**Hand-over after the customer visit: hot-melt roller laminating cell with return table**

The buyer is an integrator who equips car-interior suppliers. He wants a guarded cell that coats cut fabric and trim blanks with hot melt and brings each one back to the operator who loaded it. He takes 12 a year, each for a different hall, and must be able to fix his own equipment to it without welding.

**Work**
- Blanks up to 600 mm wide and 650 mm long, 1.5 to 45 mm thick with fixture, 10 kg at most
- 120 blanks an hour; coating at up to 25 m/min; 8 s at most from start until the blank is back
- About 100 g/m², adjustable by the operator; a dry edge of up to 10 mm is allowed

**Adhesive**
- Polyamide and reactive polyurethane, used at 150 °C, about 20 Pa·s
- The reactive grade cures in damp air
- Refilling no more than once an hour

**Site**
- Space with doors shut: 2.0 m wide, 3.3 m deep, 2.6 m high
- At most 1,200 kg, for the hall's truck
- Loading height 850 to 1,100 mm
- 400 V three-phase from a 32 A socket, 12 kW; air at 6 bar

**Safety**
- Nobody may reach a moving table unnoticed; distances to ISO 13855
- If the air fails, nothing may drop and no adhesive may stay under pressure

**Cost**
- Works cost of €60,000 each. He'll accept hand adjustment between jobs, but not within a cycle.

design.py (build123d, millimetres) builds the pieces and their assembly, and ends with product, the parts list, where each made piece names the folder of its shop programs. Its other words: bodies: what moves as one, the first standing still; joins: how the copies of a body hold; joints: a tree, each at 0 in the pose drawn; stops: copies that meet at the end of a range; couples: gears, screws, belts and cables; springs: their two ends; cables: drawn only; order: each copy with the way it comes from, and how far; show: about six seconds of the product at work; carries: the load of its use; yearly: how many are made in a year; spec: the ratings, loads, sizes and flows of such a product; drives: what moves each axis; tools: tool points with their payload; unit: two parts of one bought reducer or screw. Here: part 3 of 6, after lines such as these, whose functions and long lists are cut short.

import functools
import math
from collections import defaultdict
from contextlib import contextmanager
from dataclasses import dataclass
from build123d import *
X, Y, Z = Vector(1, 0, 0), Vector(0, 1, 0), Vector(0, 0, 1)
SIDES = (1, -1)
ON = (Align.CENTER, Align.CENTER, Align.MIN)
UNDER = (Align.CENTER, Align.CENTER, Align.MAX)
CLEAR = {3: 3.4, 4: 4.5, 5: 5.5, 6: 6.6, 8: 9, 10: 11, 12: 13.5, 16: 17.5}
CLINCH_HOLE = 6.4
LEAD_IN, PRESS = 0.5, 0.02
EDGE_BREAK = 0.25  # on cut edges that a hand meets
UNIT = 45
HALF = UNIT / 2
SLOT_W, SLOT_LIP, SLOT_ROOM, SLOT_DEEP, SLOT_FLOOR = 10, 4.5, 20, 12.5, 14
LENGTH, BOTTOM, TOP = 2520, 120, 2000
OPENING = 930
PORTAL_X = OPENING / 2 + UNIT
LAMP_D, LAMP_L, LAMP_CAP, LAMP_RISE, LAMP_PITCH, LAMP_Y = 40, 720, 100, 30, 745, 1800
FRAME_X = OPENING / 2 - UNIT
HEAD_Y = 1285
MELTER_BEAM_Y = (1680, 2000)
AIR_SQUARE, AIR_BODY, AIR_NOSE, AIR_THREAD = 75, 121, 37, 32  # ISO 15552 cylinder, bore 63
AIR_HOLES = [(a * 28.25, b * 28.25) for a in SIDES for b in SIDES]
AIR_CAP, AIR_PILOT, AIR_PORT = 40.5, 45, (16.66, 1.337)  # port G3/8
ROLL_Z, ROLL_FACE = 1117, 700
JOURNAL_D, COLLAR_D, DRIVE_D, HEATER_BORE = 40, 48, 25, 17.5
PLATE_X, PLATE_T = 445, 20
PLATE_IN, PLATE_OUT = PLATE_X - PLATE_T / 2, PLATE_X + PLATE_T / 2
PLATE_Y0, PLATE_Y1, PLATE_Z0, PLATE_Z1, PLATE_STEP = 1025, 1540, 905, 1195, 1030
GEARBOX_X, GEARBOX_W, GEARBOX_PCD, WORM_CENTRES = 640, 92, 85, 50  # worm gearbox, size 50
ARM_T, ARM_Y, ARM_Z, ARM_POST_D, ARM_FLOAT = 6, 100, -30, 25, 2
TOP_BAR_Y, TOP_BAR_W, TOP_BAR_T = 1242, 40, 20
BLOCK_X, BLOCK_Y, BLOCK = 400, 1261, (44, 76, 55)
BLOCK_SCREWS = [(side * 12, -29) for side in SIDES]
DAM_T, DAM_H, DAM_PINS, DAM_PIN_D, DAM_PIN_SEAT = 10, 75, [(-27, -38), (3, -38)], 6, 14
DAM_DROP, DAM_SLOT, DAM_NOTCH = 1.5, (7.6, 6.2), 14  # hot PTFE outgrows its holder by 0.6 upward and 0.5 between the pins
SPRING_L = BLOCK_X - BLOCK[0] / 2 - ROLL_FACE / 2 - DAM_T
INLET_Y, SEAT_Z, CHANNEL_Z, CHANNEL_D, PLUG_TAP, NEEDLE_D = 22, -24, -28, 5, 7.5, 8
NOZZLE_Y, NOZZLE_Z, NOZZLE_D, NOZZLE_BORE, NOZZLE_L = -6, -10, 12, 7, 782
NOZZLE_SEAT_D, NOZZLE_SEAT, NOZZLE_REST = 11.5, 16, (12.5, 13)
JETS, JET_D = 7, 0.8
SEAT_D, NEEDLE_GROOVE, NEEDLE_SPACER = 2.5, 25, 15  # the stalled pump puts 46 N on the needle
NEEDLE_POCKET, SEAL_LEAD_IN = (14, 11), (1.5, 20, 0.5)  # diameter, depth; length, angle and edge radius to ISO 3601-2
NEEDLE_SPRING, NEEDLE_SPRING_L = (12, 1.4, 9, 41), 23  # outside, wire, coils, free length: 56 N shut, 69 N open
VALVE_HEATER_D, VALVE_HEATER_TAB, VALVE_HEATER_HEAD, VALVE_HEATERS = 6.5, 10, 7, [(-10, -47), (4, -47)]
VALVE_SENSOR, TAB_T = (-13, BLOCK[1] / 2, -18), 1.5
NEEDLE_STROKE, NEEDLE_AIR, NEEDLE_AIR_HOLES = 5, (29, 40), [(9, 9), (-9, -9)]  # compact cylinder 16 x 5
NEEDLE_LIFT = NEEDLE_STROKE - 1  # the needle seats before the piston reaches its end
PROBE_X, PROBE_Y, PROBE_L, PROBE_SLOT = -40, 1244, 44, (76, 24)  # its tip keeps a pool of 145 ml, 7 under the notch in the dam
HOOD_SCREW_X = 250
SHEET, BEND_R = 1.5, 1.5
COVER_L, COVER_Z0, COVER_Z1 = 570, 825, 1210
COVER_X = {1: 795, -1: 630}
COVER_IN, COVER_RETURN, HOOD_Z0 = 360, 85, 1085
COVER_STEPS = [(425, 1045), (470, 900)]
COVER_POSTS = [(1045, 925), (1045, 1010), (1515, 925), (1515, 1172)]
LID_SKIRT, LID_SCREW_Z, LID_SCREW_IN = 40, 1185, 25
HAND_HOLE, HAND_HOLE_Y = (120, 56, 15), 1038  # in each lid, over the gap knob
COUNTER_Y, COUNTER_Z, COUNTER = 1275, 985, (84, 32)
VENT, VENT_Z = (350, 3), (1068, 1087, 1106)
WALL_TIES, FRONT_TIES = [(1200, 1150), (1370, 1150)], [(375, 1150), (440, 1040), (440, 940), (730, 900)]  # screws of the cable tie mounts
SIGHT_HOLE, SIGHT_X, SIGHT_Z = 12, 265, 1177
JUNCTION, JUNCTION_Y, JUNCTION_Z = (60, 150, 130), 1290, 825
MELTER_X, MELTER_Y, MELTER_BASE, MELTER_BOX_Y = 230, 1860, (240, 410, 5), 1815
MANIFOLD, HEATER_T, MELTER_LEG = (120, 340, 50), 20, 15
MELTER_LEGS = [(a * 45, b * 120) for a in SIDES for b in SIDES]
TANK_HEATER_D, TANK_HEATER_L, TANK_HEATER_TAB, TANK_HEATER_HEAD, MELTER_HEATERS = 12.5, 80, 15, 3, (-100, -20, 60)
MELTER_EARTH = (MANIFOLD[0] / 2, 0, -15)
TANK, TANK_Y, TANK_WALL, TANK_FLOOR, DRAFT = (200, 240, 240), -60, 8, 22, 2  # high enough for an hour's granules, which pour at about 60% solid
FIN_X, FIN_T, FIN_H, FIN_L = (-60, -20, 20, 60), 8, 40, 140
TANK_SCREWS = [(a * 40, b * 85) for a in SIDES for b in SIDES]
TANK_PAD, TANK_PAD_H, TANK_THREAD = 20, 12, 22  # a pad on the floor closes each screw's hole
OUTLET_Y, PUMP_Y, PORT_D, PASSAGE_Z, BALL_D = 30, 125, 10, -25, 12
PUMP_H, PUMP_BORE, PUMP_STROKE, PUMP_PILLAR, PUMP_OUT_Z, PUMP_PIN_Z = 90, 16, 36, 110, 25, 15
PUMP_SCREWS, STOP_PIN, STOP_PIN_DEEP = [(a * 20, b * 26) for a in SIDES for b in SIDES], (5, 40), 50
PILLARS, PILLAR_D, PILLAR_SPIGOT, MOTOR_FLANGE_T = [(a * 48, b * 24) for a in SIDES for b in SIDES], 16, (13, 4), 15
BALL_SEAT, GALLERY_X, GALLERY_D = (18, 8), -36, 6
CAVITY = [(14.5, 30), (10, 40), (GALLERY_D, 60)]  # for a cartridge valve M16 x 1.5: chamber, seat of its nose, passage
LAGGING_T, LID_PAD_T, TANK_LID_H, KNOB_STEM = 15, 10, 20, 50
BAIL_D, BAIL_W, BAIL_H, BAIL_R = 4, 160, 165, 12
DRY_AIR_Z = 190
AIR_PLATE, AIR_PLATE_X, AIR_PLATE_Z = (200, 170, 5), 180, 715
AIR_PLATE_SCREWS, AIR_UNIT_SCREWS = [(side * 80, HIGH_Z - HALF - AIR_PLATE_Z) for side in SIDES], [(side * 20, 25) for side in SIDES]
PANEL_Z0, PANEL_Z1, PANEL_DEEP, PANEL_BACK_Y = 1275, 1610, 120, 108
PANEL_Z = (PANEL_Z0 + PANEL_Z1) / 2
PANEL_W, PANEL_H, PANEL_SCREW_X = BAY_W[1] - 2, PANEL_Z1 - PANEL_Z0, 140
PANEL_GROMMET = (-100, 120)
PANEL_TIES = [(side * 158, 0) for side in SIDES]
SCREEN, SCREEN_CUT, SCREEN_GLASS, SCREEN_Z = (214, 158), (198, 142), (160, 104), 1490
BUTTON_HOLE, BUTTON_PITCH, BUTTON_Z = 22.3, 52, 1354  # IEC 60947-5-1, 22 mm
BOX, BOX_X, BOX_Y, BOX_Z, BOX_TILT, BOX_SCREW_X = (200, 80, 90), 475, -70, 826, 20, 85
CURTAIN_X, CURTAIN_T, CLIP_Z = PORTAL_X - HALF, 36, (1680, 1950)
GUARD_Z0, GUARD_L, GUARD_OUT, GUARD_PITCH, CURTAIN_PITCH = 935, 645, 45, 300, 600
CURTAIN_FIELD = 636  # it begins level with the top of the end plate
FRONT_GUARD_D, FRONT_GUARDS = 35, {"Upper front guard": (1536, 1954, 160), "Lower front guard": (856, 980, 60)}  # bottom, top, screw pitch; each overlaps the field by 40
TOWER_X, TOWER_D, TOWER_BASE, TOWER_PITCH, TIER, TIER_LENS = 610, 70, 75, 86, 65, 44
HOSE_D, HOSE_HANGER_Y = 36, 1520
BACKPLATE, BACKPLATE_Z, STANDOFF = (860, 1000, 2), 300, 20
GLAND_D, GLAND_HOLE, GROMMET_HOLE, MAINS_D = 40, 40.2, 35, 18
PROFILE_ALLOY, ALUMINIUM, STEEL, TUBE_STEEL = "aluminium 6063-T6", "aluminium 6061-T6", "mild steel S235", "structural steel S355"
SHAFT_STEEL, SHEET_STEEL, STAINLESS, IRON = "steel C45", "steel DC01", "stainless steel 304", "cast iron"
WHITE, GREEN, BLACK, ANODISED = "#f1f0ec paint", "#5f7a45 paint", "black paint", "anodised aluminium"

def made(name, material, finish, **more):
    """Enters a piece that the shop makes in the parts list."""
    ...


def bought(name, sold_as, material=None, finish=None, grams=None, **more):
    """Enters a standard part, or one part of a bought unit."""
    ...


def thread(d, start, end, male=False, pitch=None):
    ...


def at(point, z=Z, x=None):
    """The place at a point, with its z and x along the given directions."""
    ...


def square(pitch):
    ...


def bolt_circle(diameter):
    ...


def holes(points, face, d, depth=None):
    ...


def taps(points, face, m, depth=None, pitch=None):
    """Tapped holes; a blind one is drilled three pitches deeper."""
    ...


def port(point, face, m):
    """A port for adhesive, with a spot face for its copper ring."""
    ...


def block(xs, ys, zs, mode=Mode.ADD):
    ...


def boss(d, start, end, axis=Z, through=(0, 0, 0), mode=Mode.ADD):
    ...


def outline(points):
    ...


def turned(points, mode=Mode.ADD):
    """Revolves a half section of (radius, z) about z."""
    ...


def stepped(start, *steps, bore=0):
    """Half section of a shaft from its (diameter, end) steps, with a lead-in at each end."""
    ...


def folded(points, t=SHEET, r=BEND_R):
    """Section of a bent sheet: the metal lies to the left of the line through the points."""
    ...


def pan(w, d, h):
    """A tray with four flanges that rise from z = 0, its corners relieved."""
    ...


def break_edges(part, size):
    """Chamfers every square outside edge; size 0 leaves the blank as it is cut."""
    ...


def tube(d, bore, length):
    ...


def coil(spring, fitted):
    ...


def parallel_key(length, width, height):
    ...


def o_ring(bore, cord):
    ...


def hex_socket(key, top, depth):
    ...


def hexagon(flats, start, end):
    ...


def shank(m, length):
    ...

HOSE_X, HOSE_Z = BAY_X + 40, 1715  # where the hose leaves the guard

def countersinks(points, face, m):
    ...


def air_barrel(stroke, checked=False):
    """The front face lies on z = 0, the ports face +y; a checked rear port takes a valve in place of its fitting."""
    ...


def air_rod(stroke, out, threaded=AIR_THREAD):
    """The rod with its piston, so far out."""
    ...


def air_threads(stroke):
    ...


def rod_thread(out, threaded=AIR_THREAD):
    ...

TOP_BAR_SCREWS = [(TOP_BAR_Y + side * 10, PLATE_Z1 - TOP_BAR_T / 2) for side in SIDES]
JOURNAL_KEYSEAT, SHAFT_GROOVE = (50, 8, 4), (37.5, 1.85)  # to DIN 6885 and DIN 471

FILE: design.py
def lever(hub, end, thickness):
    """A flat arm from a roller's axis to its post."""
    reach = math.hypot(ARM_Y, ARM_Z)
    flank = Vector((hub - end) / reach, math.sqrt(1 - ((hub - end) / reach) ** 2))
    corners = [flank * hub, X * reach + flank * end]
    with BuildSketch(Plane((0, 0, 0), x_dir=(ARM_Y, ARM_Z, 0), z_dir=Z)) as shape:
        Circle(hub)
        with Locations((reach, 0)):
            Circle(end)
        add(outline([(p.X, -p.Y) for p in corners] + [(p.X, p.Y) for p in corners[::-1]]))
    extrude(shape.sketch, thickness, dir=Z)
    holes([(ARM_Y, ARM_Z, 0)], Z, CLEAR[10])


@made("Torque arm", STEEL, "zinc steel")
def make_torque_arm():
    with BuildPart() as part:
        lever(55, 15, ARM_T)
        Hole(25)
        holes([(x, y, 0) for x, y in bolt_circle(GEARBOX_PCD)], Z, CLEAR[8])
    return part.part


@made("End washer", STEEL, "zinc steel")
def make_end_washer():
    return tube(38, CLEAR[10], ARM_T)


@bought("Journal key", "parallel key DIN6885 A 8 x 7 x 50, steel C45", SHAFT_STEEL, "bright steel", 21)
def make_journal_key():
    return parallel_key(*JOURNAL_KEYSEAT[:2], 7)


SLIP_RING = "through-bore slip ring, bore 40, 3 x 16 A and two signal pairs, with clamp collar"


@bought("Slip ring stator", SLIP_RING, "aluminium", "black anodised aluminium", 600)
def make_slip_ring_stator():
    with BuildPart() as part:
        lever(49, 12, ARM_T)
        boss(98, -55, 0)
        Hole(28.05)
        boss(72.4, -40.1, -19.9, mode=Mode.SUBTRACT)
    return part.part


@bought("Slip ring rotor", SLIP_RING, "aluminium", "aluminium", 250)
def make_slip_ring_rotor():
    with BuildPart() as part:
        turned(stepped(-68, (62, -55.5), (56, -40), (72, -20), (56, -4), bore=JOURNAL_D))
        block((0, 31), (-0.75, 0.75), (-68, -57), Mode.SUBTRACT)
    return part.part


# ---------------------------------------------------------------- adhesive feed


@made("Top bar", STEEL, "blackened steel")
def make_top_bar():
    """It is steel like the ties, and grows as they do."""
    with BuildPart() as part:
        Box(2 * PLATE_IN, TOP_BAR_W, TOP_BAR_T, align=UNDER)
        for side in SIDES:
            taps([(side * PLATE_IN, y - TOP_BAR_Y, z - PLATE_Z1) for y, z in TOP_BAR_SCREWS], X * side, 6, 12)
            holes([(side * BLOCK_X + x, BLOCK_Y + y - TOP_BAR_Y, 0) for x, y in BLOCK_SCREWS], Z, CLEAR[6])
            taps([(side * HOOD_SCREW_X, 0, 0)], Z, 6)
        taps([(PROBE_X, PROBE_Y - TOP_BAR_Y, 0)], Z, 12, pitch=1)
    return part.part


def feed_block():
    """Hangs under the top bar; the dam's pins stand in its inner face."""
    Box(*BLOCK, align=UNDER)
    taps([(x, y, 0) for x, y in BLOCK_SCREWS], Z, 6, 12)


def pin_holes(side):
    holes([(side * BLOCK[0] / 2, y, z) for y, z in DAM_PINS], X * side, DAM_PIN_D, DAM_PIN_SEAT)


@made("Dam holder", ALUMINIUM, "aluminium")
def make_dam_holder():
    with BuildPart() as part:
        feed_block()
        pin_holes(1)
        holes([(BLOCK[0] / 2, NOZZLE_Y, NOZZLE_Z)], X, *NOZZLE_REST)
    return part.part


@made("Valve block", ALUMINIUM, "aluminium")
def make_valve_block():
    """Adhesive comes down the inlet, past the needle's seat, forward along a channel, up and out through the nozzle."""
    (length, angle, radius), floor = SEAL_LEAD_IN, Vector(0, INLET_Y, NEEDLE_POCKET[1] - BLOCK[2])
    with BuildPart() as part:
        feed_block()
        pin_holes(-1)
        holes([(0, INLET_Y, 0)], Z, SEAT_D)
        port((0, INLET_Y, 0), Z, 12)
        holes([(0, INLET_Y, -BLOCK[2])], -Z, NEEDLE_D, BLOCK[2] + SEAT_Z)
        holes([(0, INLET_Y, -BLOCK[2])], -Z, *NEEDLE_POCKET)
        with Locations(floor):  # the needle's O-ring is led in here; with the valve open its groove stays 1 above the cone
            Cone(NEEDLE_D / 2 + length * math.tan(math.radians(angle)), NEEDLE_D / 2, length, align=ON, mode=Mode.SUBTRACT)
        fillet(part.faces().filter_by(GeomType.CONE).sort_by_distance(floor)[0].edges().filter_by(GeomType.CIRCLE), radius)
        taps([(x, INLET_Y + y, -BLOCK[2]) for x, y in NEEDLE_AIR_HOLES], -Z, 3, 7)
        holes([(0, -BLOCK[1] / 2, CHANNEL_Z)], -Y, CHANNEL_D, BLOCK[1] / 2 + INLET_Y)
        holes([(0, -BLOCK[1] / 2, CHANNEL_Z)], -Y, 6, PLUG_TAP)
        holes([(0, NOZZLE_Y, 0)], Z, CHANNEL_D, 1 - CHANNEL_Z)
        holes([(0, NOZZLE_Y, 0)], Z, 6, PLUG_TAP)
        holes([(-BLOCK[0] / 2, NOZZLE_Y, NOZZLE_Z)], -X, 4, BLOCK[0] / 2)
        holes([(-BLOCK[0] / 2, NOZZLE_Y, NOZZLE_Z)], -X, NOZZLE_SEAT_D, NOZZLE_SEAT)
        holes([(0, y, z) for y, z in VALVE_HEATERS], X, VALVE_HEATER_D)
        taps([(BLOCK[0] / 2, y, z + VALVE_HEATER_TAB) for y, z in VALVE_HEATERS], X, 4, 9)
        taps([VALVE_SENSOR], Y, 6, 12)
    return part.part


@made("Dam", "PTFE", "white plastic")
def make_dam():
    """The rear pin locates it, the front one runs in a slot."""
    front, rear = DAM_PINS
    with BuildPart() as part:
        with Locations((0, 0, -DAM_DROP)):
            Box(DAM_T, BLOCK[1], DAM_H, align=UNDER)
        holes([(0, *rear)], X, DAM_SLOT[1])
        with BuildSketch(Plane.YZ):
            with Locations(front):
                SlotOverall(*DAM_SLOT)
            with Locations((NOZZLE_Y, 0)):
                SlotCenterToCenter(-2 * NOZZLE_Z, DAM_NOTCH, rotation=90)
        extrude(amount=DAM_T, both=True, mode=Mode.SUBTRACT)
    return part.part


@bought("Dam pin", "ISO2338 6x40")
def make_dam_pin():
    with BuildPart() as part:
        turned(stepped(0, (DAM_PIN_D, 40)))
    return part.part


DAM_SPRING = (9, 1, 7, 24)  # outside, wire, coils, free length


@made("Dam spring", STAINLESS, "stainless steel")
def make_dam_spring():
    return coil(DAM_SPRING, SPRING_L)


NOZZLE_X, NOZZLE_PLUG_L, NOZZLE_TAP = BLOCK_X - BLOCK[0] / 2 + NOZZLE_SEAT, 8, 10
JET_Z = [NOZZLE_X + (k - JETS // 2) * ROLL_FACE / JETS for k in range(JETS)]


@made("Nozzle", STAINLESS, "stainless steel")
def make_nozzle():
    """A tube along the whole nip, where the rollers keep it hot; its jets, on the +x side, share out the adhesive."""
    seat, bore = NOZZLE_SEAT_D / 2 + PRESS, NOZZLE_BORE / 2
    with BuildPart() as part:
        turned([(bore, 0), (seat - LEAD_IN, 0), (seat, LEAD_IN), (seat, NOZZLE_SEAT), (NOZZLE_D / 2, NOZZLE_SEAT), (NOZZLE_D / 2, NOZZLE_L), (bore, NOZZLE_L)])
        holes([(0, 0, NOZZLE_L)], Z, 8, NOZZLE_TAP)
        holes([(NOZZLE_D / 2, 0, z) for z in JET_Z], X, JET_D, NOZZLE_D / 2)
    return part.part


@bought("Nozzle plug", "taper screw plug DIN906 M8x1, steel, hexagon socket 4", "steel", "zinc steel", 2.3, threads=[thread(8, (0, 0, 0), (0, 0, -NOZZLE_PLUG_L), True, 1)])
def make_nozzle_plug():
    with BuildPart() as part:
        turned([*shank(8, NOZZLE_PLUG_L), (4, 0), (0, 0)])
        hex_socket(4, 0, 4)
    return part.part


NEEDLE_ROOT, NEEDLE_SEAL_GROOVE, NEEDLE_RELIEF = 4.5 + NEEDLE_LIFT, (5.5, 2), (3, 2)
NEEDLE_L = NEEDLE_SPACER + BLOCK[2] + SEAT_Z - NEEDLE_ROOT
NEEDLE_COLLAR, NEEDLE_COLLAR_T = NEEDLE_SPRING_L - NEEDLE_ROOT, 2


@made("Needle", "stainless steel 303", "stainless steel")
def make_needle():
    """Its cone shuts the inlet; an O-ring in its land seals the bore; the spring bears under its collar."""
    land, (groove, width), (relief, run_out) = NEEDLE_D - 0.06, NEEDLE_SEAL_GROOVE, NEEDLE_RELIEF
    collar = [(land, NEEDLE_COLLAR), (NEEDLE_SPRING[0], NEEDLE_COLLAR + NEEDLE_COLLAR_T)]
    stem = stepped(-8, (4, -run_out), (relief, 0), *collar, (land, NEEDLE_GROOVE - width / 2), (groove, NEEDLE_GROOVE + width / 2), (land, NEEDLE_GROOVE + 4), (5, NEEDLE_L))
    apex = NEEDLE_L + SEAT_D / 2
    with BuildPart() as part:
        turned([*stem[:-3], (2.5, apex - 2.5), (1, apex - 1), (0, apex - 1)])
    return part.part


@made("Needle spring", STAINLESS, "stainless steel")
def make_needle_spring():
    """It shuts the valve without air, up to 114 bar."""
    return coil(NEEDLE_SPRING, NEEDLE_SPRING_L)


@bought("Needle spacer", "spacer sleeve 7 x 3.2 x 15, stainless", "stainless steel", "stainless steel", 3.6)
def make_needle_spacer():
    return tube(7, 3.2, NEEDLE_SPACER)


@bought("Needle seal", "ORING 5x1.5", "rubber FKM")
def make_needle_seal():
    return o_ring(5.25, 1.5)


NEEDLE_CYLINDER = "compact air cylinder 16 x 5, inside thread M4, heat-resistant seals"


@bought("Needle cylinder", NEEDLE_CYLINDER, "aluminium", "aluminium", 72)
def make_needle_cylinder():
    with BuildPart() as part:
        Box(NEEDLE_AIR[0], NEEDLE_AIR[0], NEEDLE_AIR[1], align=UNDER)
        chamfer(part.edges().filter_by(Axis.Z), 2)
        Hole(4.05, 15)
        boss(16, -15, -25 - NEEDLE_STROKE, mode=Mode.SUBTRACT)
        holes([(x, y, 0) for x, y in square(18)], Z, 3.3)
    return part.part


@bought("Needle rod", NEEDLE_CYLINDER, "stainless steel", "stainless steel", 13, threads=[thread(4, (0, 0, NEEDLE_ROOT), (0, 0, NEEDLE_ROOT - 10))])
def make_needle_rod():
    piston = NEEDLE_LIFT - NEEDLE_STROKE - 15
    with BuildPart() as part:
        turned(stepped(piston - 10, (15.9, piston), (8, NEEDLE_ROOT)))
        holes([(0, 0, NEEDLE_ROOT)], Z, 4, 10)
    return part.part


HOSE_END_L = 110


@bought("Hose end", "heated hose DN8, 130 bar, 230 V 100 W/m with Pt1000 and thermal cut-out: cuff, JIC 9/16 swivel nut and adapter M12 x 1.5", "steel", "zinc steel", 220, threads=[thread(12, (0, 0, 0), (0, 0, -12), True, 1.5)])
def make_hose_end():
    with BuildPart() as part:
        boss(12, -12, 0)
        hexagon(19, 0, 10)
        boss(16, 10, 90)
        hexagon(22, 55, 78)
        boss(HOSE_D - 4, 90, HOSE_END_L)
        Hole(3)
    return part.part


@bought("Level probe", "capacitive level probe M12 x 1, 24 V, tip to 250 C, with angled plug", "stainless steel", "black plastic", 60, threads=[thread(12, (0, 0, 0), (0, 0, -24), True, 1)])
def make_level_probe():
    with BuildPart() as part:
        boss(4, -PROBE_L, -24)
        boss(12, -24, 20)
        hexagon(17, 0, 4)
        boss(18, 20, 52)
        boss(16, -30, 24, X, (0, 0, 43))
    return part.part

@bought("Hose clamp", "hose clamp 36 on an offset foot, two screws M6", "PA6", "black plastic", 260)
def make_hose_clamp():
    reach = HOSE_X - PORTAL_X - HALF
    with BuildPart() as part:
        block((-HALF - 15, HALF), (-75, 75), (0, 25))
        fillet(part.edges().filter_by(Axis.Z), 8)
        block((0, reach), (-20, 20), (0, 25))
        boss(HOSE_D + 20, 0, 25, Z, (reach, 0, 0))
        holes([(reach, 0, 0)], Z, HOSE_D + 3)
        holes([(0, side * UNIT, 0) for side in SIDES], Z, CLEAR[6])
    return part.part


@bought("Hose hanger", "conduit hanger 36, in line with its two screws M6", "PA6", "black plastic", 45)
def make_hose_hanger():
    """The hose runs along x, 40 above the face."""
    with BuildPart() as part:
        block((-55, 55), (-12, 12), (0, 6))
        block((-8, 8), (-12, 12), (0, 22))
        boss(HOSE_D + 18, -8, 8, X, (0, 0, 40))
        holes([(0, 0, 40)], X, HOSE_D + 4)
        holes([(side * UNIT, 0, 0) for side in SIDES], Z, CLEAR[6])
    return part.part


# ---------------------------------------------------------------- head covers; their origin lies in the middle of the head's top

HOOD_W = COVER_L - 2 * COVER_RETURN
JUNCTION_SCREWS = [(JUNCTION_Y + side * 50, JUNCTION_Z + JUNCTION[2] / 2 + 12) for side in SIDES]
SENSOR_HUB_X, SENSOR_HUB_Y, SENSOR_HUB_T, SENSOR_HUB_PITCH = -440, 1130, 14, 100
LID_GROMMET = {1: (490, HEAD_Y), -1: (-500, HEAD_Y)}


def lid_screws(side):
    return [(side * x, way * COVER_L / 2, LID_SCREW_Z - COVER_Z1) for x in (COVER_IN + LID_SCREW_IN, COVER_X[side] - LID_SCREW_IN) for way in SIDES]


def side_cover(side):
    half, high = COVER_L / 2, COVER_Z1 - COVER_Z0
    plan = [(COVER_IN, -HOOD_W / 2), (COVER_IN, -half), (COVER_X[side], -half), (COVER_X[side], half), (COVER_IN, half), (COVER_IN, HOOD_W / 2)]
    wall = side * COVER_X[side]
    with BuildPart() as part:
        extrude(folded([(side * x, side * y) for x, y in plan]), high, dir=-Z)
        for x, z in COVER_STEPS:  # the table and the tracks pass under these steps
            block((0, side * x), (-COVER_L, COVER_L), (-high, z - COVER_Z1), Mode.SUBTRACT)
        holes([(wall, y - HEAD_Y, z - COVER_Z1) for y, z in COVER_POSTS], X, CLEAR[6], 2 * SHEET)
        holes(lid_screws(side), Y, CLINCH_HOLE, 2 * SHEET)
        if side > 0:
            holes([(wall, y - HEAD_Y, z - COVER_Z1) for y, z in JUNCTION_SCREWS + WALL_TIES], X, CLEAR[5], 2 * SHEET)
            holes([(x, -half, z - COVER_Z1) for x, z in FRONT_TIES], Y, CLEAR[5], 2 * SHEET)
            with BuildSketch(Plane.YZ.offset(wall)):
                with Locations([(0, z - COVER_Z1) for z in VENT_Z]):
                    SlotOverall(*VENT)
            extrude(amount=-SHEET, mode=Mode.SUBTRACT)
            with Locations((wall, COUNTER_Y - HEAD_Y, COUNTER_Z - COVER_Z1)):
                Box(4 * SHEET, COUNTER[0] - 6, COUNTER[1] - 6, mode=Mode.SUBTRACT)
    return part.part


@made("Drive cover", SHEET_STEEL, WHITE)
def make_drive_cover():
    return side_cover(1)


@made("Heater cover", SHEET_STEEL, WHITE)
def make_heater_cover():
    return side_cover(-1)


def saddle(x0, x1, width, skirt):
    """A top with two skirts, so wide outside."""
    section = folded([(width / 2, -skirt), (width / 2, SHEET), (-width / 2, SHEET), (-width / 2, -skirt)])
    extrude(Plane.YZ.offset(min(x0, x1)) * section, abs(x1 - x0), dir=X)


def lid(side):
    """It stands one bend radius above the cover's rim."""
    with BuildPart() as part:
        saddle(side * COVER_IN, side * COVER_X[side], COVER_L + 2 * SHEET, LID_SKIRT)
        holes([(x, y, z - BEND_R) for x, y, z in lid_screws(side)], Y, CLEAR[5], 2 * SHEET)
        if side > 0:
            holes([(BLOCK_X, BLOCK_Y + INLET_Y - HEAD_Y, 0)], Z, HOSE_D)
        else:
            holes([(SENSOR_HUB_X, SENSOR_HUB_Y - HEAD_Y + way * SENSOR_HUB_PITCH / 2, 0) for way in SIDES], Z, CLINCH_HOLE)
        holes([Vector(LID_GROMMET[side]) - Y * HEAD_Y], Z, GROMMET_HOLE)
        with BuildSketch(Plane((side * PLATE_X, HAND_HOLE_Y - HEAD_Y, 0))):
            RectangleRounded(*HAND_HOLE)
        extrude(amount=SHEET, mode=Mode.SUBTRACT)
    return part.part


@made("Drive lid", SHEET_STEEL, WHITE)
def make_drive_lid():
    return lid(1)


@made("Heater lid", SHEET_STEEL, WHITE)
def make_heater_lid():
    return lid(-1)


@made("Roller hood", SHEET_STEEL, WHITE)
def make_roller_hood():
    with BuildPart() as part:
        saddle(1 - COVER_IN, COVER_IN - 1, HOOD_W, COVER_Z1 - HOOD_Z0)
        holes([(side * HOOD_SCREW_X, TOP_BAR_Y - HEAD_Y, 0) for side in SIDES], Z, CLEAR[6])
        holes([(SIGHT_X, -HOOD_W / 2, SIGHT_Z - COVER_Z1)], Y, SIGHT_HOLE, 2 * SHEET)
        with BuildSketch(Plane((PROBE_X, PROBE_Y - HEAD_Y, 0))):
            SlotOverall(*PROBE_SLOT)  # it lifts off over the probe's plug
        extrude(amount=SHEET, mode=Mode.SUBTRACT)
    return part.part


@bought("Hood spacer", "spacer sleeve 12 x 6.4 x 15", "aluminium", "aluminium", 3)
def make_hood_spacer():
    return tube(12, 6.4, COVER_Z1 - PLATE_Z1)


@bought("Temperature display", "snap-in panel meter 84 x 32, 24 V", "ABS", "black plastic", 70)
def make_temperature_display():
    with BuildPart() as part:
        Box(*COUNTER, 3, align=ON)
        Box(COUNTER[0] - 6.4, COUNTER[1] - 6.4, 35, align=UNDER)
        block((2.5 - COUNTER[0] / 2, COUNTER[0] / 2 - 2.5), (-4, 4), (-SHEET - 2, -SHEET))  # barbs
    return part.part


JUNCTION_TAPS = [(0, y - JUNCTION_Y, z - JUNCTION_Z) for y, z in JUNCTION_SCREWS]


@bought("Head junction box", "terminal box 150 x 130 x 60 with terminals, earth stud and glands", "steel", WHITE, 1100, threads=[thread(5, p, (-8, p[1], p[2])) for p in JUNCTION_TAPS])
def make_head_junction_box():
    with BuildPart() as part:
        with Locations((-JUNCTION[0] / 2, 0, 0)):
            Box(*JUNCTION)
        fillet(part.edges().filter_by(Axis.X), 6)
        block((-8, 0), (-60, 60), (JUNCTION[2] / 2, JUNCTION[2] / 2 + 22))
        holes(JUNCTION_TAPS, X, 5)
    return part.part


@bought("Sensor hub", "M12 sensor distributor, four ports, 24 V", "PBT", "#e6c619 plastic", 110)
def make_sensor_hub():
    with BuildPart() as part:
        Box(30, 120, SENSOR_HUB_T, align=ON)
        fillet(part.edges().filter_by(Axis.Z), 6)
        for y in (-30, -10, 10, 30):
            boss(14, SENSOR_HUB_T, 22, Z, (0, y, 0))
        holes([(0, side * SENSOR_HUB_PITCH / 2, 0) for side in SIDES], Z, CLEAR[5])
    return part.part


# ---------------------------------------------------------------- melter

SEAL_SEAT, GALLERY_SEAT = (26, 1.6), (14, 1.6)  # for O-rings 22 x 2 and 10 x 2
STACK_SCREWS, HEATER_SCREWS = [(x, TANK_Y + y) for x, y in TANK_SCREWS], [(side * 40, 155) for side in SIDES]
DRAIN_PORT, RELIEF_PORT = (0, MANIFOLD[1] / 2, PASSAGE_Z), (-MANIFOLD[0] / 2, PUMP_Y, PASSAGE_Z)
PASSAGE_L = MANIFOLD[1] / 2 - OUTLET_Y + 7
DRY_AIR, DRY_AIR_WAY = (-TANK[0] / 2 - DRY_AIR_Z * math.tan(math.radians(DRAFT)), 0, DRY_AIR_Z), -X.rotate(Axis.Y, -DRAFT)  # square to the tank's wall
CHECK_PORT, HOSE_PORT, PIN_PORT = (-MANIFOLD[0] / 2, 0, PUMP_OUT_Z), (GALLERY_X, AIR_SQUARE / 2, PUMP_OUT_Z), (0, AIR_SQUARE / 2, PUMP_PIN_Z)
MELTER_BASE_Y = sum(MELTER_BEAM_Y) / 2
MELTER_BOLTS = [(a * 105, b * (MELTER_BASE[1] / 2 - HALF)) for a in SIDES for b in SIDES]


@made("Melter base", STEEL, BLACK)
def make_melter_base(edge=EDGE_BREAK):
    with BuildPart() as part:
        Box(*MELTER_BASE, align=ON)
        fillet(part.edges().filter_by(Axis.Z), 8)
        break_edges(part, edge)
        holes([(x, y, 0) for x, y in MELTER_BOLTS], Z, CLEAR[8])
        countersinks([(x, MELTER_Y - MELTER_BASE_Y + y, 0) for x, y in MELTER_LEGS], -Z, 5)
    return part.part


@bought("Melter spacer", "ceramic spacer 16 x 5.5 x 15", "ceramic", "white plastic", 7)
def make_melter_spacer():
    return tube(16, CLEAR[5], MELTER_LEG)


@made("Heater plate", ALUMINIUM, "aluminium")
def make_heater_plate():
    with BuildPart() as part:
        Box(*MANIFOLD[:2], HEATER_T, align=UNDER)
        holes([(x, y, 0) for x, y in STACK_SCREWS + HEATER_SCREWS], Z, CLEAR[8])
        taps([(x, y, 0) for x, y in MELTER_LEGS], Z, 5)
        holes([(MANIFOLD[0] / 2, y, -HEATER_T / 2) for y in MELTER_HEATERS], X, TANK_HEATER_D)  # through, so that a dead heater can be knocked out
        taps([(MANIFOLD[0] / 2, y + TANK_HEATER_TAB, -HEATER_T / 2) for y in MELTER_HEATERS], X, 4, 9)
    return part.part


def cartridge(d, length, tab, head):
    """It slides into a reamed bore, and one screw holds its flange on the face z = 0."""
    with BuildPart() as part:
        with BuildSketch(Plane((tab / 2, 0, 0))):
            SlotCenterToCenter(tab, d + 3.5)
        extrude(amount=TAB_T)
        turned(stepped(-length, (d - 0.05, head)))
        holes([(tab, 0, 0)], Z, CLEAR[4])
    return part.part


@bought("Tank heater", "cartridge heater 12.5 x 80 with fixing flange, 230 V 400 W", "stainless steel", "stainless steel", 60)
def make_tank_heater():
    return cartridge(TANK_HEATER_D, TANK_HEATER_L, TANK_HEATER_TAB, TANK_HEATER_HEAD)


@bought("Valve heater", "cartridge heater 6.5 x 40 with fixing flange, 230 V 100 W, angled leads", "stainless steel", "stainless steel", 11)
def make_valve_heater():
    return cartridge(VALVE_HEATER_D, 40, VALVE_HEATER_TAB, VALVE_HEATER_HEAD)


def valve_cavity(point):
    port(point, -X, 16)
    for size in CAVITY:
        holes([point], -X, *size)


@made("Manifold", ALUMINIUM, "aluminium")
def make_manifold():
    """A passage leads from the tank's outlet to the pump's inlet; the relief valve lets the hose back into it."""
    with BuildPart() as part:
        Box(*MANIFOLD, align=UNDER)
        holes([(x, y, 0) for x, y in STACK_SCREWS], Z, CLEAR[8])
        taps([(x, PUMP_Y + y, 0) for x, y in PUMP_SCREWS], Z, 8, 22)
        taps([(x, y, -MANIFOLD[2]) for x, y in HEATER_SCREWS], -Z, 8, 17)
        ports = [(0, OUTLET_Y, 0), (0, PUMP_Y, 0)]
        holes(ports, Z, PORT_D, -PASSAGE_Z)
        holes(ports, Z, *SEAL_SEAT)
        holes([(0, PUMP_Y, 0)], Z, BALL_SEAT[0], BALL_SEAT[1] + SEAL_SEAT[1])
        holes([DRAIN_PORT], Y, CAVITY[0][0], PASSAGE_L)
        port(DRAIN_PORT, Y, 16)
        valve_cavity(RELIEF_PORT)
        holes([(GALLERY_X, PUMP_Y, 0)], Z, GALLERY_D, -PASSAGE_Z)
        holes([(GALLERY_X, PUMP_Y, 0)], Z, *GALLERY_SEAT)
        taps([(MANIFOLD[0] / 2, TANK_Y, PASSAGE_Z), MELTER_EARTH], X, 6, 12)
    return part.part


@made("Ball seat", "alloy steel 42CrMo4", "bright steel")
def make_ball_seat():
    with BuildPart() as part:
        turned(stepped(-BALL_SEAT[1], (BALL_SEAT[0] + 0.07, 0), bore=PORT_D))  # it stays tight in the hot aluminium
    return part.part


PORT_STUD = [thread(16, (0, 0, 0), (0, 0, -12), True, 1.5)]


@bought("Drain cock", "ball drain cock M16 x 1.5 with spout and insulated locking lever, 200 C", "brass", "nickel", 210, threads=PORT_STUD)
def make_drain_cock():
    """Its spout, on the +y side, stands 50 behind the beam."""
    with BuildPart() as part:
        turned(stepped(-12, (16, 0), (20, 74)))
        hexagon(24, 0, 50)
        boss(14, 0, 32, Y, (0, 0, 64))
        boss(10, -24, 0, Y, (0, 0, 34))
        block((-7, 60), (-30, -24), (27, 41))
        boss(9, -12, 69, mode=Mode.SUBTRACT)
        boss(8, 0, 32, Y, (0, 0, 64), Mode.SUBTRACT)
        boss(14, 27, 41)  # the ball, shut
    return part.part


SENSOR, SENSOR_THREAD = "screw-in Pt1000 M6 with over-temperature thermostat 230 C", [thread(6, (0, 0, 0), (0, 0, -10), True)]


@bought("Tank sensor", SENSOR, "brass", "brass", 25, threads=SENSOR_THREAD)
@bought("Valve sensor", SENSOR, "brass", "brass", 25, threads=SENSOR_THREAD)
def make_sensor():
    with BuildPart() as part:
        boss(6, -10, 0)
        hexagon(17, 0, 5)
        boss(16, 5, 18)
    return part.part


def tapered(w, d, radius, z0, z1, lean, centre=(0, 0)):
    """A drafted block with round corners that grows (lean 1) or shrinks (lean -1) as it rises."""
    with BuildPart() as part:
        with BuildSketch(Plane((*centre, z0))):
            RectangleRounded(w, d, radius)
        extrude(amount=z1 - z0)
        draft(part.faces().filter_by(Axis.X)[0], Plane.XY.offset(z0), -lean * DRAFT)
    return part.part


def tank_casting(stock=0):
    """The finned pot, with so much stock under its floor."""
    w, d, h = TANK
    less = 2 * stock * math.tan(math.radians(DRAFT))
    with BuildPart() as part:
        add(tapered(w - less, d - less, 20, -stock, h, 1))
        add(tapered(w - 2 * TANK_WALL, d - 2 * TANK_WALL, 12, TANK_FLOOR, h, 1), mode=Mode.SUBTRACT)
        for x in FIN_X:
            add(tapered(FIN_T + 2, FIN_L, 3, TANK_FLOOR, TANK_FLOOR + FIN_H, -1, (x, 0)))
        for centre in TANK_SCREWS:
            add(tapered(TANK_PAD, TANK_PAD, 8, TANK_FLOOR, TANK_FLOOR + TANK_PAD_H, -1, centre))
        fillet(part.edges().filter_by_position(Axis.Z, TANK_FLOOR - 0.1, TANK_FLOOR + 0.1), 4)
    return part.part


@made("Tank", "aluminium A356", "#4a3226 paint")
def make_tank():
    with BuildPart() as part:
        add(tank_casting())
        holes([(0, OUTLET_Y - TANK_Y, 0)], Z, PORT_D + 2)
        taps([(x, y, 0) for x, y in TANK_SCREWS], -Z, 8, TANK_THREAD)
        holes([DRY_AIR], DRY_AIR_WAY, 5, 2 * TANK_WALL)
    return part.part


DRY_AIR_L = 60


@bought("Dry air jet", "restrictor M5 with 0.2 mm orifice and stem for 4 mm PTFE tube, 2 l/min at 6 bar", "stainless steel", "stainless steel", 14, threads=[thread(5, (0, 0, 0), (0, 0, -7), True)])
def make_dry_air_jet():
    with BuildPart() as part:
        turned(stepped(-7, (5, 0), (9, 3), (6, DRY_AIR_L)))
        hexagon(10, DRY_AIR_L - 16, DRY_AIR_L - 2)
        Hole(1)
    return part.part


LAGGING = "self-adhesive silicone foam mat to 230 C, cut from the roll"


@bought("Tank lagging", LAGGING + ": 15 x 218 x 920", "silicone foam", "#4a3226 rubber", 750)
def make_tank_lagging():
    high = TANK[2] - TANK_LID_H - 2
    with BuildPart() as part:
        add(tapered(TANK[0] + 2 * LAGGING_T, TANK[1] + 2 * LAGGING_T, 20 + LAGGING_T, 0, high, 1))
        add(tapered(*TANK[:2], 20, 0, high, 1), mode=Mode.SUBTRACT)
        holes([DRY_AIR], DRY_AIR_WAY, 12, 2 * LAGGING_T)
    return part.part


def lagging(w, d, z0, z1, fittings):
    """A strip round a block, with a hole for each (point, face) of a fitting."""
    with BuildSketch(Plane.XY.offset(z0)) as strip:
        RectangleRounded(w + 2 * LAGGING_T, d + 2 * LAGGING_T, LAGGING_T)
        Rectangle(w, d, mode=Mode.SUBTRACT)
    extrude(strip.sketch, z1 - z0)
    for point, face in fittings:
        holes([point], face, 28, LAGGING_T + 1)


@bought("Manifold lagging", LAGGING + ": 15 x 70 x 770", "silicone foam", "#4a3226 rubber", 200)
def make_manifold_lagging():
    """Its ends leave the leads free, under the tank."""
    with BuildPart() as part:
        lagging(*MANIFOLD[:2], -MANIFOLD[2] - HEATER_T, 0, [(DRAIN_PORT, Y), (RELIEF_PORT, X)])
        block((0, MANIFOLD[0]), (MELTER_HEATERS[0] - 15, MELTER_HEATERS[-1] + 30), (-MANIFOLD[0], 0), Mode.SUBTRACT)
    return part.part


@bought("Pump lagging", LAGGING + ": 15 x 90 x 295", "silicone foam", "#4a3226 rubber", 100)
def make_pump_lagging():
    with BuildPart() as part:
        lagging(MANIFOLD[0], AIR_SQUARE, 0, PUMP_H, [(CHECK_PORT, X), (HOSE_PORT, Y), (PIN_PORT, Y)])
        block((-MANIFOLD[0], MANIFOLD[0]), (-AIR_SQUARE, -AIR_SQUARE / 2), (0, PUMP_H), Mode.SUBTRACT)
    return part.part


@bought("Lid lagging", LAGGING + ": 10 x 210 x 250", "silicone foam", "#4a3226 rubber", 130)
def make_lid_lagging():
    with BuildPart() as part:
        Box(TANK[0] + 10, TANK[1] + 10, LID_PAD_T, align=ON)
        Hole(10)
    return part.part


@made("Strainer", STAINLESS, "stainless steel")
def make_strainer():
    with BuildPart() as part:
        with BuildSketch():
            RectangleRounded(TANK[0] - 2 * TANK_WALL, TANK[1] - 2 * TANK_WALL, 12)
            with GridLocations(20, 20, 8, 10):
                Circle(4, mode=Mode.SUBTRACT)
        extrude(amount=SHEET)
    return part.part


@made("Strainer bail", STAINLESS, "stainless steel")
def make_strainer_bail():
    """It reaches out of the melt, to just under the lid."""
    with BuildPart() as part:
        with BuildLine(Plane.XZ):
            FilletPolyline((-BAIL_W / 2, 0), (-BAIL_W / 2, BAIL_H), (BAIL_W / 2, BAIL_H), (BAIL_W / 2, 0), radius=BAIL_R)
        with BuildSketch(Plane((-BAIL_W / 2, 0, 0))):
            Circle(BAIL_D / 2)
        sweep()
    return part.part


@made("Tank lid", STAINLESS, "stainless steel")
def make_tank_lid():
    with BuildPart() as part:
        pan(TANK[0] + 25, TANK[1] + 25, TANK_LID_H)
        Hole(CLEAR[8] / 2)
    return part.part


@bought("Knob stem", "ceramic spacer 18 x 8.4 x 50", "ceramic", "white plastic", 27)
def make_knob_stem():
    return tube(18, 8.4, KNOB_STEM)


@bought("Lid knob", "ball knob DIN 319 C32, M8, black", "phenolic plastic", "black plastic", 22.5, threads=[thread(8, (0, 0, 0), (0, 0, 14.5))])
def make_lid_knob():
    with BuildPart() as part:
        with Locations((0, 0, 13)):
            Sphere(16)
        split(bisect_by=Plane.XY)
        Hole(4, 14.5)
    return part.part


@made("Pump body", IRON, "grey steel")
def make_pump_body():
    """Behind the check valve one gallery leads to the hose, and one down to the relief valve. All its screws go in from above."""
    tops = [(x, y, PUMP_H) for x, y in PILLARS]
    with BuildPart() as part:
        Box(MANIFOLD[0], AIR_SQUARE, PUMP_H, align=ON)
        Hole(PUMP_BORE / 2)
        chamfer(part.edges().filter_by(GeomType.CIRCLE).sort_by(Axis.Z)[-1], 1)
        holes(PUMP_SCREWS, Z, CLEAR[8])
        taps(tops, Z, 8, 27)
        holes(tops, Z, PILLAR_SPIGOT[0], PILLAR_SPIGOT[1] + 1)
        valve_cavity(CHECK_PORT)
        port(HOSE_PORT, Y, 12)
        holes([HOSE_PORT], Y, GALLERY_D, AIR_SQUARE / 2)
        holes([(GALLERY_X, 0, 0)], -Z, GALLERY_D, PUMP_OUT_Z)
        port(PIN_PORT, Y, 10)
        holes([PIN_PORT], Y, STOP_PIN[0], STOP_PIN_DEEP)
    return part.part


@bought("Pin plug", "screw plug DIN908 M10x1, steel, hexagon socket 5", STEEL, "zinc steel", 7.3, threads=[thread(10, (0, 0, -1.5), (0, 0, -8), True, 1)])
def make_pin_plug():
    """It seals the hole of the ball's stop pin, and keeps the pin in."""
    with BuildPart() as part:
        turned(stepped(-8, (10, 0), (14, 3)))
        hex_socket(5, 3, 5)
    return part.part


@bought("Inlet ball", "BALL 12", rattles=True)
def make_inlet_ball():
    with BuildPart() as part:
        Sphere(BALL_D / 2)
    return part.part


@bought("Ball stop pin", "ISO2338 5x40")
def make_ball_stop_pin():
    with BuildPart() as part:
        turned(stepped(0, STOP_PIN))
    return part.part


@bought("Port seal", "ORING 22x2", "rubber FKM")
def make_port_seal():
    return o_ring(22, 2)


@bought("Gallery seal", "ORING 10x2", "rubber FKM")
def make_gallery_seal():
    return o_ring(10, 2)


@bought("Plunger seal", "ORING 12x2", "rubber FKM")
def make_plunger_seal():
    return o_ring(12.3, 2)


def valve_nose():
    """The end of a cartridge valve: it seals in the cavity's seat, and is open at its tip and its sides."""
    (_, chamber), (seat, _), _ = CAVITY
    turned(stepped(-chamber - 9, (seat - 0.04, -chamber), (12, -12), (16, 0), (21, 3)))
    boss(5, -chamber - 9, -21, mode=Mode.SUBTRACT)
    holes([(0, 0, -25)], X, 4)


RELIEF_VALVE_L = 70


@bought("Outlet valve", "hot-melt check valve cartridge with 0.15 mm filter, 200 bar, M16 x 1.5", "steel", "zinc steel", 110, threads=PORT_STUD)
def make_outlet_valve():
    with BuildPart() as part:
        valve_nose()
        hexagon(22, 2, 26)
    return part.part


@bought("Relief valve", "hot-melt relief and discharge valve cartridge M16 x 1.5, air-piloted: opens at 100 bar, and fully without air", "steel", "zinc steel", 260, threads=PORT_STUD)
def make_relief_valve():
    with BuildPart() as part:
        valve_nose()
        hexagon(22, 2, 26)
        turned(stepped(26, (36, 54), (10, RELIEF_VALVE_L)))
    return part.part


PLUNGER_HEAD, PLUNGER_L, PLUNGER_GROOVE = 46, 108, 100
PLUNGER_D, PLUNGER_SEAL_GROOVE = (PUMP_BORE - 0.05, 25), (12.6, 2.8)


@made("Plunger", "alloy steel 42CrMo4", "bright steel")
def make_plunger():
    """Its origin lies in the face that bears on the air cylinder's rod."""
    (d, head), (groove, width) = PLUNGER_D, PLUNGER_SEAL_GROOVE
    with BuildPart() as part:
        turned(stepped(-PLUNGER_L, (d, -PLUNGER_GROOVE - width / 2), (groove, width / 2 - PLUNGER_GROOVE), (d, -PLUNGER_HEAD), (head, 0)))
        taps([(0, 0, 0)], Z, 16, AIR_THREAD + 2, 1.5)
    return part.part


@made("Pump pillar", "stainless steel 303", "stainless steel")
def make_pump_pillar():
    """Its spigots and shoulders hold the air cylinder square over the bore."""
    d, length = PILLAR_SPIGOT
    with BuildPart() as part:
        turned(stepped(-length, (d - 0.04, 0), (PILLAR_D, PUMP_PILLAR), (d - 0.04, PUMP_PILLAR + length), bore=CLEAR[8]))
    return part.part


@made("Pump flange", ALUMINIUM, "aluminium")
def make_pump_flange():
    with BuildPart() as part:
        Box(MANIFOLD[0], AIR_SQUARE, MOTOR_FLANGE_T, align=ON)
        Hole(AIR_PILOT / 2)
        chamfer(part.edges().filter_by(GeomType.CIRCLE), LEAD_IN)
        holes(AIR_HOLES + PILLARS, Z, CLEAR[8])
        holes(PILLARS, -Z, PILLAR_SPIGOT[0], PILLAR_SPIGOT[1] + 1)
    return part.part


PUMP_AIR = "ISO air cylinder 63 x 36 with two reed switches, heat-resistant seals, 1870 N at 6 bar"


@bought("Pump cylinder", PUMP_AIR, "aluminium", ANODISED, 1400, threads=air_threads(PUMP_STROKE))
def make_pump_cylinder():
    return air_barrel(PUMP_STROKE)


@bought("Pump rod", PUMP_AIR, SHAFT_STEEL, "chrome", 510, threads=rod_thread(0))
def make_pump_rod():
    return air_rod(PUMP_STROKE, 0)


@bought("Frame terminal box", "terminal box 200 x 80 x 150 with terminals, earth stud and glands", "aluminium", "#4c5a68 paint", 1300)
def make_frame_terminal_box():
    with BuildPart() as part:
        Box(200, 80, 150, align=ON)
        fillet(part.edges().filter_by(Axis.Z), 8)
        Box(240, 30, 2, align=ON)
        block((-120, 120), (0, HALF + 10), (0, 2))
        holes([(side * 110, HALF, 0) for side in SIDES], Z, CLEAR[6])
    return part.part


AIR_UNITS = {"Air valves": (55, -35), "Filter regulator": (-30, -45)}
AIR_PLACE = at((AIR_PLATE_X, HEAD_Y - UNIT, AIR_PLATE_Z), -Y)


@made("Air plate", STEEL, BLACK)
def make_air_plate():
    with BuildPart() as part:
        Box(*AIR_PLATE, align=ON)
        fillet(part.edges().filter_by(Axis.Z), 6)
        holes(AIR_PLATE_SCREWS, Z, CLEAR[8])
        taps([(x + u, y + v) for x, y in AIR_UNITS.values() for u, v in AIR_UNIT_SCREWS], Z, 5)
    return part.part


def air_unit_foot():
    block((-27, 27), (-20, 32), (0, 5))
    holes(AIR_UNIT_SCREWS, Z, CLEAR[5])


AIR_VALVES_W = 102


@bought("Air valves", "valve manifold with two galleries: dump valve and four spring-return solenoid valves, the lift's with two adjustable exhaust throttles, 24 V DC, push-in", "aluminium", "black plastic", 920)
def make_air_valves():
    with BuildPart() as part:
        air_unit_foot()
        block((-AIR_VALVES_W / 2, AIR_VALVES_W / 2), (-60, 16), (0, 24))
        for x in range(-40, 41, 20):
            block((x - 9, x + 9), (-72, 14), (24, 52))
    return part.part


@bought("Filter regulator", "filter regulator G1/4 with gauge and membrane dryer, 0.5 to 8 bar", "aluminium", "black plastic", 420)
def make_filter_regulator():
    with BuildPart() as part:
        air_unit_foot()
        block((-25, 25), (-35, 15), (0, 50))
        boss(32, -125, -35, Y, (0, 0, 27))  # bowl
        boss(26, 15, 50, Y, (0, 0, 30))  # knob
        boss(38, 50, 66, Z, (0, -10, 0))  # gauge
    return part.part


# ---------------------------------------------------------------- controls

BUTTON_X = [(k - 2) * BUTTON_PITCH for k in range(5)]
BOX_BUTTONS = (-50, 50)
BOX_FLOOR, BOX_SCREW_Z = BOX[2], BOX[2] - 20  # measured down from the box's face
BRACKET_T, BRACKET_EAR = 3, 26


@made("Panel box", SHEET_STEEL, WHITE)
def make_panel_box():
    """Its face lies on z = 0, with y upward."""
    with BuildPart() as part:
        pan(PANEL_W, PANEL_H, PANEL_DEEP)
        with Locations((0, SCREEN_Z - PANEL_Z, 0)):
            Box(*SCREEN_CUT, 4 * SHEET, mode=Mode.SUBTRACT)
        holes([(x, BUTTON_Z - PANEL_Z, 0) for x in BUTTON_X], Z, BUTTON_HOLE)
        holes(PANEL_TIES, Z, CLEAR[5])
        holes([(side * PANEL_SCREW_X, 0, HALF) for side in SIDES], Y, CLEAR[6])
        holes([(side * PANEL_SCREW_X, 0, PANEL_BACK_Y) for side in SIDES], Y, CLEAR[5])
    return part.part


@made("Panel back", SHEET_STEEL, WHITE)
def make_panel_back():
    w, h = PANEL_W / 2 - SHEET - 0.5, PANEL_H / 2 - SHEET
    with BuildPart() as part:
        extrude(Plane.YZ * folded([(-h, 24), (-h, 0), (h, 0), (h, 24)]), w, both=True)
        holes([(side * PANEL_SCREW_X, 0, PANEL_DEEP - PANEL_BACK_Y) for side in SIDES], Y, CLINCH_HOLE)
        holes([PANEL_GROMMET], Z, GROMMET_HOLE)
    return part.part


TOUCH_PANEL = "touch panel 7 inch, 24 V, with mounting clips"
GLASS_SEAT, GLASS_ROOM = (0, 10, 4), 1


@bought("Screen bezel", TOUCH_PANEL, "ABS", "#6b6d78 plastic", 700)
def make_screen_bezel():
    with BuildPart() as part:
        Box(*SCREEN, 6, align=ON)
        fillet(part.edges().filter_by(Axis.Z), 4)
        Box(SCREEN_CUT[0] - 0.4, SCREEN_CUT[1] - 0.4, 39, align=UNDER)
        for y in (-50, 42):  # clips
            block((-SCREEN_CUT[0] / 2 - 0.5, SCREEN_CUT[0] / 2 + 0.5), (y, y + 8), (-SHEET - 3, -SHEET))
        with Locations(GLASS_SEAT):
            Box(*(size + 2 * GLASS_ROOM for size in SCREEN_GLASS), 2, align=ON, mode=Mode.SUBTRACT)
    return part.part


@bought("Screen glass", TOUCH_PANEL, "glass", "#2f7fc0 plastic", 80)
def make_screen_glass():
    with BuildPart() as part:
        with Locations(GLASS_SEAT):
            Box(*SCREEN_GLASS, 2, align=ON)
    return part.part


BARREL = [thread(22, (0, 0, -0.5), (0, 0, -14), True, 1.5)]
STOP = "emergency stop button 22 mm, 40 mm head, twist release"
BUTTON = "industrial push button 22 mm, momentary, flush"


@bought("Stop collar", STOP, "PA6", "#f2c21a plastic", 16, threads=BARREL)
def make_stop_collar():
    with BuildPart() as part:
        turned([(0, -14), (11, -14), (11, 0), (24, 0), (24, 2), (15, 4), (15, 20), (0, 20)])
    return part.part


@bought("Stop head", STOP, "PA6", "#c8201c plastic", 14)
def make_stop_head():
    with BuildPart() as part:
        boss(40, 20, 39)
        fillet(part.edges().sort_by(Axis.Z)[-1], 9)
    return part.part


@bought("Green button", BUTTON + ", green", "PA6", "#14705a plastic", 15, threads=BARREL)
@bought("Black button", BUTTON + ", black", "PA6", "black plastic", 15, threads=BARREL)
@bought("Blue button", BUTTON + ", blue, lit 24 V", "PA6", "#4456a8 plastic", 15, threads=BARREL)
def make_push_button():
    with BuildPart() as part:
        turned([(0, -14), (11, -14), (11, 0), (14.75, 0), (14.75, 9), (13.5, 11), (11.8, 11), (11.8, 8), (11.2, 8), (11.2, 11), (0, 11)])
    return part.part


@bought("Key switch", "panel key switch 22 mm, 2 positions, maintained, with keys", "PA6", "black plastic", 45, threads=BARREL)
def make_key_switch():
    with BuildPart() as part:
        turned([(0, -14), (11, -14), (11, 0), (14.75, 0), (14.75, 11), (10, 20), (0, 20)])
        block((-1, 1), (-4, 4), (20, 28))
        boss(24, -2, 2, X, (0, 0, 38))
        block((-1, 1), (-28, -10), (40, 43))  # the spare key hangs from the bow
        boss(22, -2, 2, X, (0, -34, 42))
    return part.part


@bought("Contact block", "fixing ring 22 mm with two contact blocks", "PA6", "grey plastic", 32, threads=[thread(22, (0, 0, 0), (0, 0, -6), pitch=1.5)])
def make_contact_block():
    with BuildPart() as part:
        boss(29, -16, 0)
        block((-12, 12), (-19, 19), (-45, -16))
        Hole(11, 14)
    return part.part


@made("Button box", SHEET_STEEL, WHITE)
def make_button_box(edge=EDGE_BREAK):
    """Its face lies on z = 0, its front at +y."""
    with BuildPart() as part:
        pan(*BOX)
        block((-BOX[0] / 2 + 2 * SHEET, BOX[0] / 2 - 2 * SHEET), (-BOX[1], 0), (BOX_FLOOR - 25, BOX[2]), Mode.SUBTRACT)  # the bracket and the lead pass here
        block((-BOX[0], BOX[0]), (-BRACKET_EAR - 0.5, BRACKET_EAR + 0.5), (BOX_FLOOR - BRACKET_T, BOX[2]), Mode.SUBTRACT)  # its sides stand on the bracket's ears
        break_edges(part, edge)
        holes([(x, 0, 0) for x in BOX_BUTTONS], Z, BUTTON_HOLE)
        holes([(side * BOX_SCREW_X, BOX[1] / 2, BOX_SCREW_Z) for side in SIDES], Y, CLEAR[5], 2 * SHEET)
    return part.part


BOX_PLACE = Pos(BOX_X, BOX_Y, BOX_Z) * Rot(180 + BOX_TILT, 0, 0)
BRACKET_SCREWS = [(x, 0, BOX_Z - 5) for x in (FRAME_X - HALF, PORTAL_X + HALF)]


def in_box(x, y, z):
    return (BOX_PLACE * Pos(x, y, z)).position


BOX_FRONT, BOX_UP = in_box(0, 1, 0) - in_box(0, 0, 0), in_box(0, 0, -1) - in_box(0, 0, 0)


@made("Button bracket", SHEET_STEEL, WHITE)
def make_button_bracket(edge=EDGE_BREAK):
    """The floor of the button box, bent up at the rear to lie on the posts; its origin lies on them, level with the box's face."""
    origin = Vector(BOX_X, 0, BOX_Z)
    lip, toe = (in_box(0, BOX[1] / 2 - SHEET, z) - origin for z in (BOX_FLOOR - 30, BOX_FLOOR))
    heel = toe.Z - toe.Y * math.tan(math.radians(BOX_TILT))
    with BuildPart() as part:
        extrude(Plane.YZ * folded([(lip.Y, lip.Z), (toe.Y, toe.Z), (0, heel), (0, 8)], BRACKET_T, BRACKET_T), BOX[0] / 2 - 4, both=True)
        with Locations(Pos(-origin) * BOX_PLACE * Pos(0, 0, BOX_FLOOR)):
            Box(BOX[0], 2 * BRACKET_EAR, BRACKET_T, align=UNDER)
        break_edges(part, edge)
        holes([Vector(point) - origin for point in BRACKET_SCREWS], Y, CLEAR[6], 2 * BRACKET_T)
        holes([in_box(side * BOX_SCREW_X, BOX[1] / 2, BOX_SCREW_Z) - origin for side in SIDES], BOX_FRONT, CLINCH_HOLE, 2 * BRACKET_T)
    return part.part


def curtain_guard_section():
    web = HALF + 10
    return folded([(UNIT + 15, 0), (web - SHEET, 0), (web - SHEET, SHEET - GUARD_OUT), (-38, SHEET - GUARD_OUT)])


@made("Curtain guard", SHEET_STEEL, WHITE)
def make_curtain_guard(edge=EDGE_BREAK):
    """Its origin lies on the post, behind the middle of the light curtain."""
    with BuildPart() as part:
        extrude(curtain_guard_section(), GUARD_L / 2, both=True)
        break_edges(part, edge)
        holes([(UNIT, 0, k * GUARD_PITCH) for k in (-1, 0, 1)], Y, CLEAR[6])
    return part.part


def front_guard(name, edge):
    """It closes the portal beyond one end of the curtain's field. Its face lies on z = 0, with y upward."""
    low, high, pitch = FRONT_GUARDS[name]
    with BuildPart() as part:
        pan(OPENING, high - low, FRONT_GUARD_D)
        break_edges(part, edge)
        holes([(a * OPENING / 2, b * pitch / 2, HALF) for a in SIDES for b in SIDES], X, CLEAR[6], 2 * SHEET)
    return part.part


@made("Upper front guard", SHEET_STEEL, WHITE)
def make_upper_front_guard(edge=EDGE_BREAK):
    return front_guard("Upper front guard", edge)


@made("Lower front guard", SHEET_STEEL, WHITE)
def make_lower_front_guard(edge=EDGE_BREAK):
    """The button box's lead passes through the notch in its lower edge."""
    low, high, _ = FRONT_GUARDS["Lower front guard"]
    lead, bottom = -BOX_X - BOX_BUTTONS[0], (low - high) / 2
    with BuildPart() as part:
        add(front_guard("Lower front guard", edge))
        block((lead - 20, lead + 20), (bottom - 1, bottom + 24), (-1, FRONT_GUARD_D + 1), Mode.SUBTRACT)
    return part.part


CURTAIN = "safety light curtain, type 4, 14 mm, 10 ms, field 636 with no blind end, 24 V: sender and receiver"


@bought("Curtain housing", CURTAIN, "aluminium", "#b98a1e paint", 700)
def make_curtain_housing():
    with BuildPart() as part:
        Box(GUARD_L - 5, 30, CURTAIN_T, align=ON)
        fillet(part.edges().filter_by(Axis.X), 3)
        boss(15, 0, GUARD_L / 2 + 40, X, (0, 0, 18))  # M12 plug
        for side in SIDES:
            block((-CURTAIN_FIELD / 2, CURTAIN_FIELD / 2), (side * 13, side * 15), (6, 30), Mode.SUBTRACT)
        holes([(side * CURTAIN_PITCH / 2, 0, 0) for side in SIDES], Z, CLEAR[6])
    return part.part


@bought("Curtain window", CURTAIN, "PC", "#241412 plastic", 30)
def make_curtain_window():
    with BuildPart() as part:
        block((-CURTAIN_FIELD / 2, CURTAIN_FIELD / 2), (-1, 1), (6, 30))
    return part.part


LAMP = "LED machine tube lamp 40 x 720, 24 V 12 W, wired through"


@bought("Lamp body", LAMP, "aluminium", ANODISED, 380)
def make_lamp_body():
    with BuildPart() as part:
        Box(LAMP_PITCH + 20, 20, 4, align=ON)
        for side in SIDES:
            cap = (side * (LAMP_L / 2 - LAMP_CAP), side * LAMP_L / 2)
            boss(LAMP_D, *cap, X, (0, 0, LAMP_RISE))
            boss(LAMP_D - 4, cap[0] - side * 10, cap[0], X, (0, 0, LAMP_RISE))
            block(cap, (-8, 8), (0, LAMP_RISE))
        holes([(side * LAMP_PITCH / 2, 0) for side in SIDES], Z, CLEAR[6])
    return part.part


@bought("Lamp tube", LAMP, "PC", "white plastic", 170)
def make_lamp_tube():
    with BuildPart() as part:
        boss(LAMP_D, LAMP_CAP - LAMP_L / 2, LAMP_L / 2 - LAMP_CAP, X, (0, 0, LAMP_RISE))
        holes([(0, 0, LAMP_RISE)], X, LAMP_D - 4)
    return part.part


@bought("Cable clip", "push-in cable clip for slot 10", "PA6", "black plastic", 4)
def make_cable_clip():
    with BuildPart() as part:
        Box(20, 30, 18, align=ON)
        Box(20, SLOT_W, SLOT_LIP, align=UNDER)
        block((-10, 10), (-SLOT_W / 2 - 0.4, SLOT_W / 2 + 0.4), (-SLOT_LIP - 2, -SLOT_LIP))
        block((-10, 10), (-3.5, 3.5), (-SLOT_LIP - 2, 0), Mode.SUBTRACT)
        holes([(0, 0, 10)], X, 11)
    return part.part


TOWER = "signal tower 70, four tiers, 24 V LED"

@bought("Tower body", TOWER, "PC", "black plastic", 330)
def make_tower_body():
    with BuildPart() as part:
        Box(104, 24, 6, align=ON)
        boss(TOWER_D - 6, 0, TOWER_BASE - 30)
        boss(TOWER_D + 2, TOWER_BASE - 30, TOWER_BASE)
        boss(30, 0, TOWER_BASE + 4 * TIER)
        for k in range(4):
            boss(TOWER_D + 2, TOWER_BASE + k * TIER + TIER_LENS, TOWER_BASE + (k + 1) * TIER)
        fillet(part.edges().sort_by(Axis.Z)[-1], 5)
        holes([(side * TOWER_PITCH / 2, 0, 0) for side in SIDES], Z, CLEAR[6], 7)
    return part.part


@bought("Green lens", TOWER, "PC", "#0f5a50 plastic", 40)
@bought("White lens", TOWER, "PC", "#f6efd9 plastic", 40)
@bought("Amber lens", TOWER, "PC", "#e8b010 plastic", 40)
@bought("Red lens", TOWER, "PC", "#a8141c plastic", 40)
def make_lens():
    return tube(TOWER_D, TOWER_D - 6, TIER_LENS)


# ---------------------------------------------------------------- cabinet; its origin is the middle of its back

CABINET_PLATE_Y = LENGTH + STANDOFF + BACKPLATE[2]
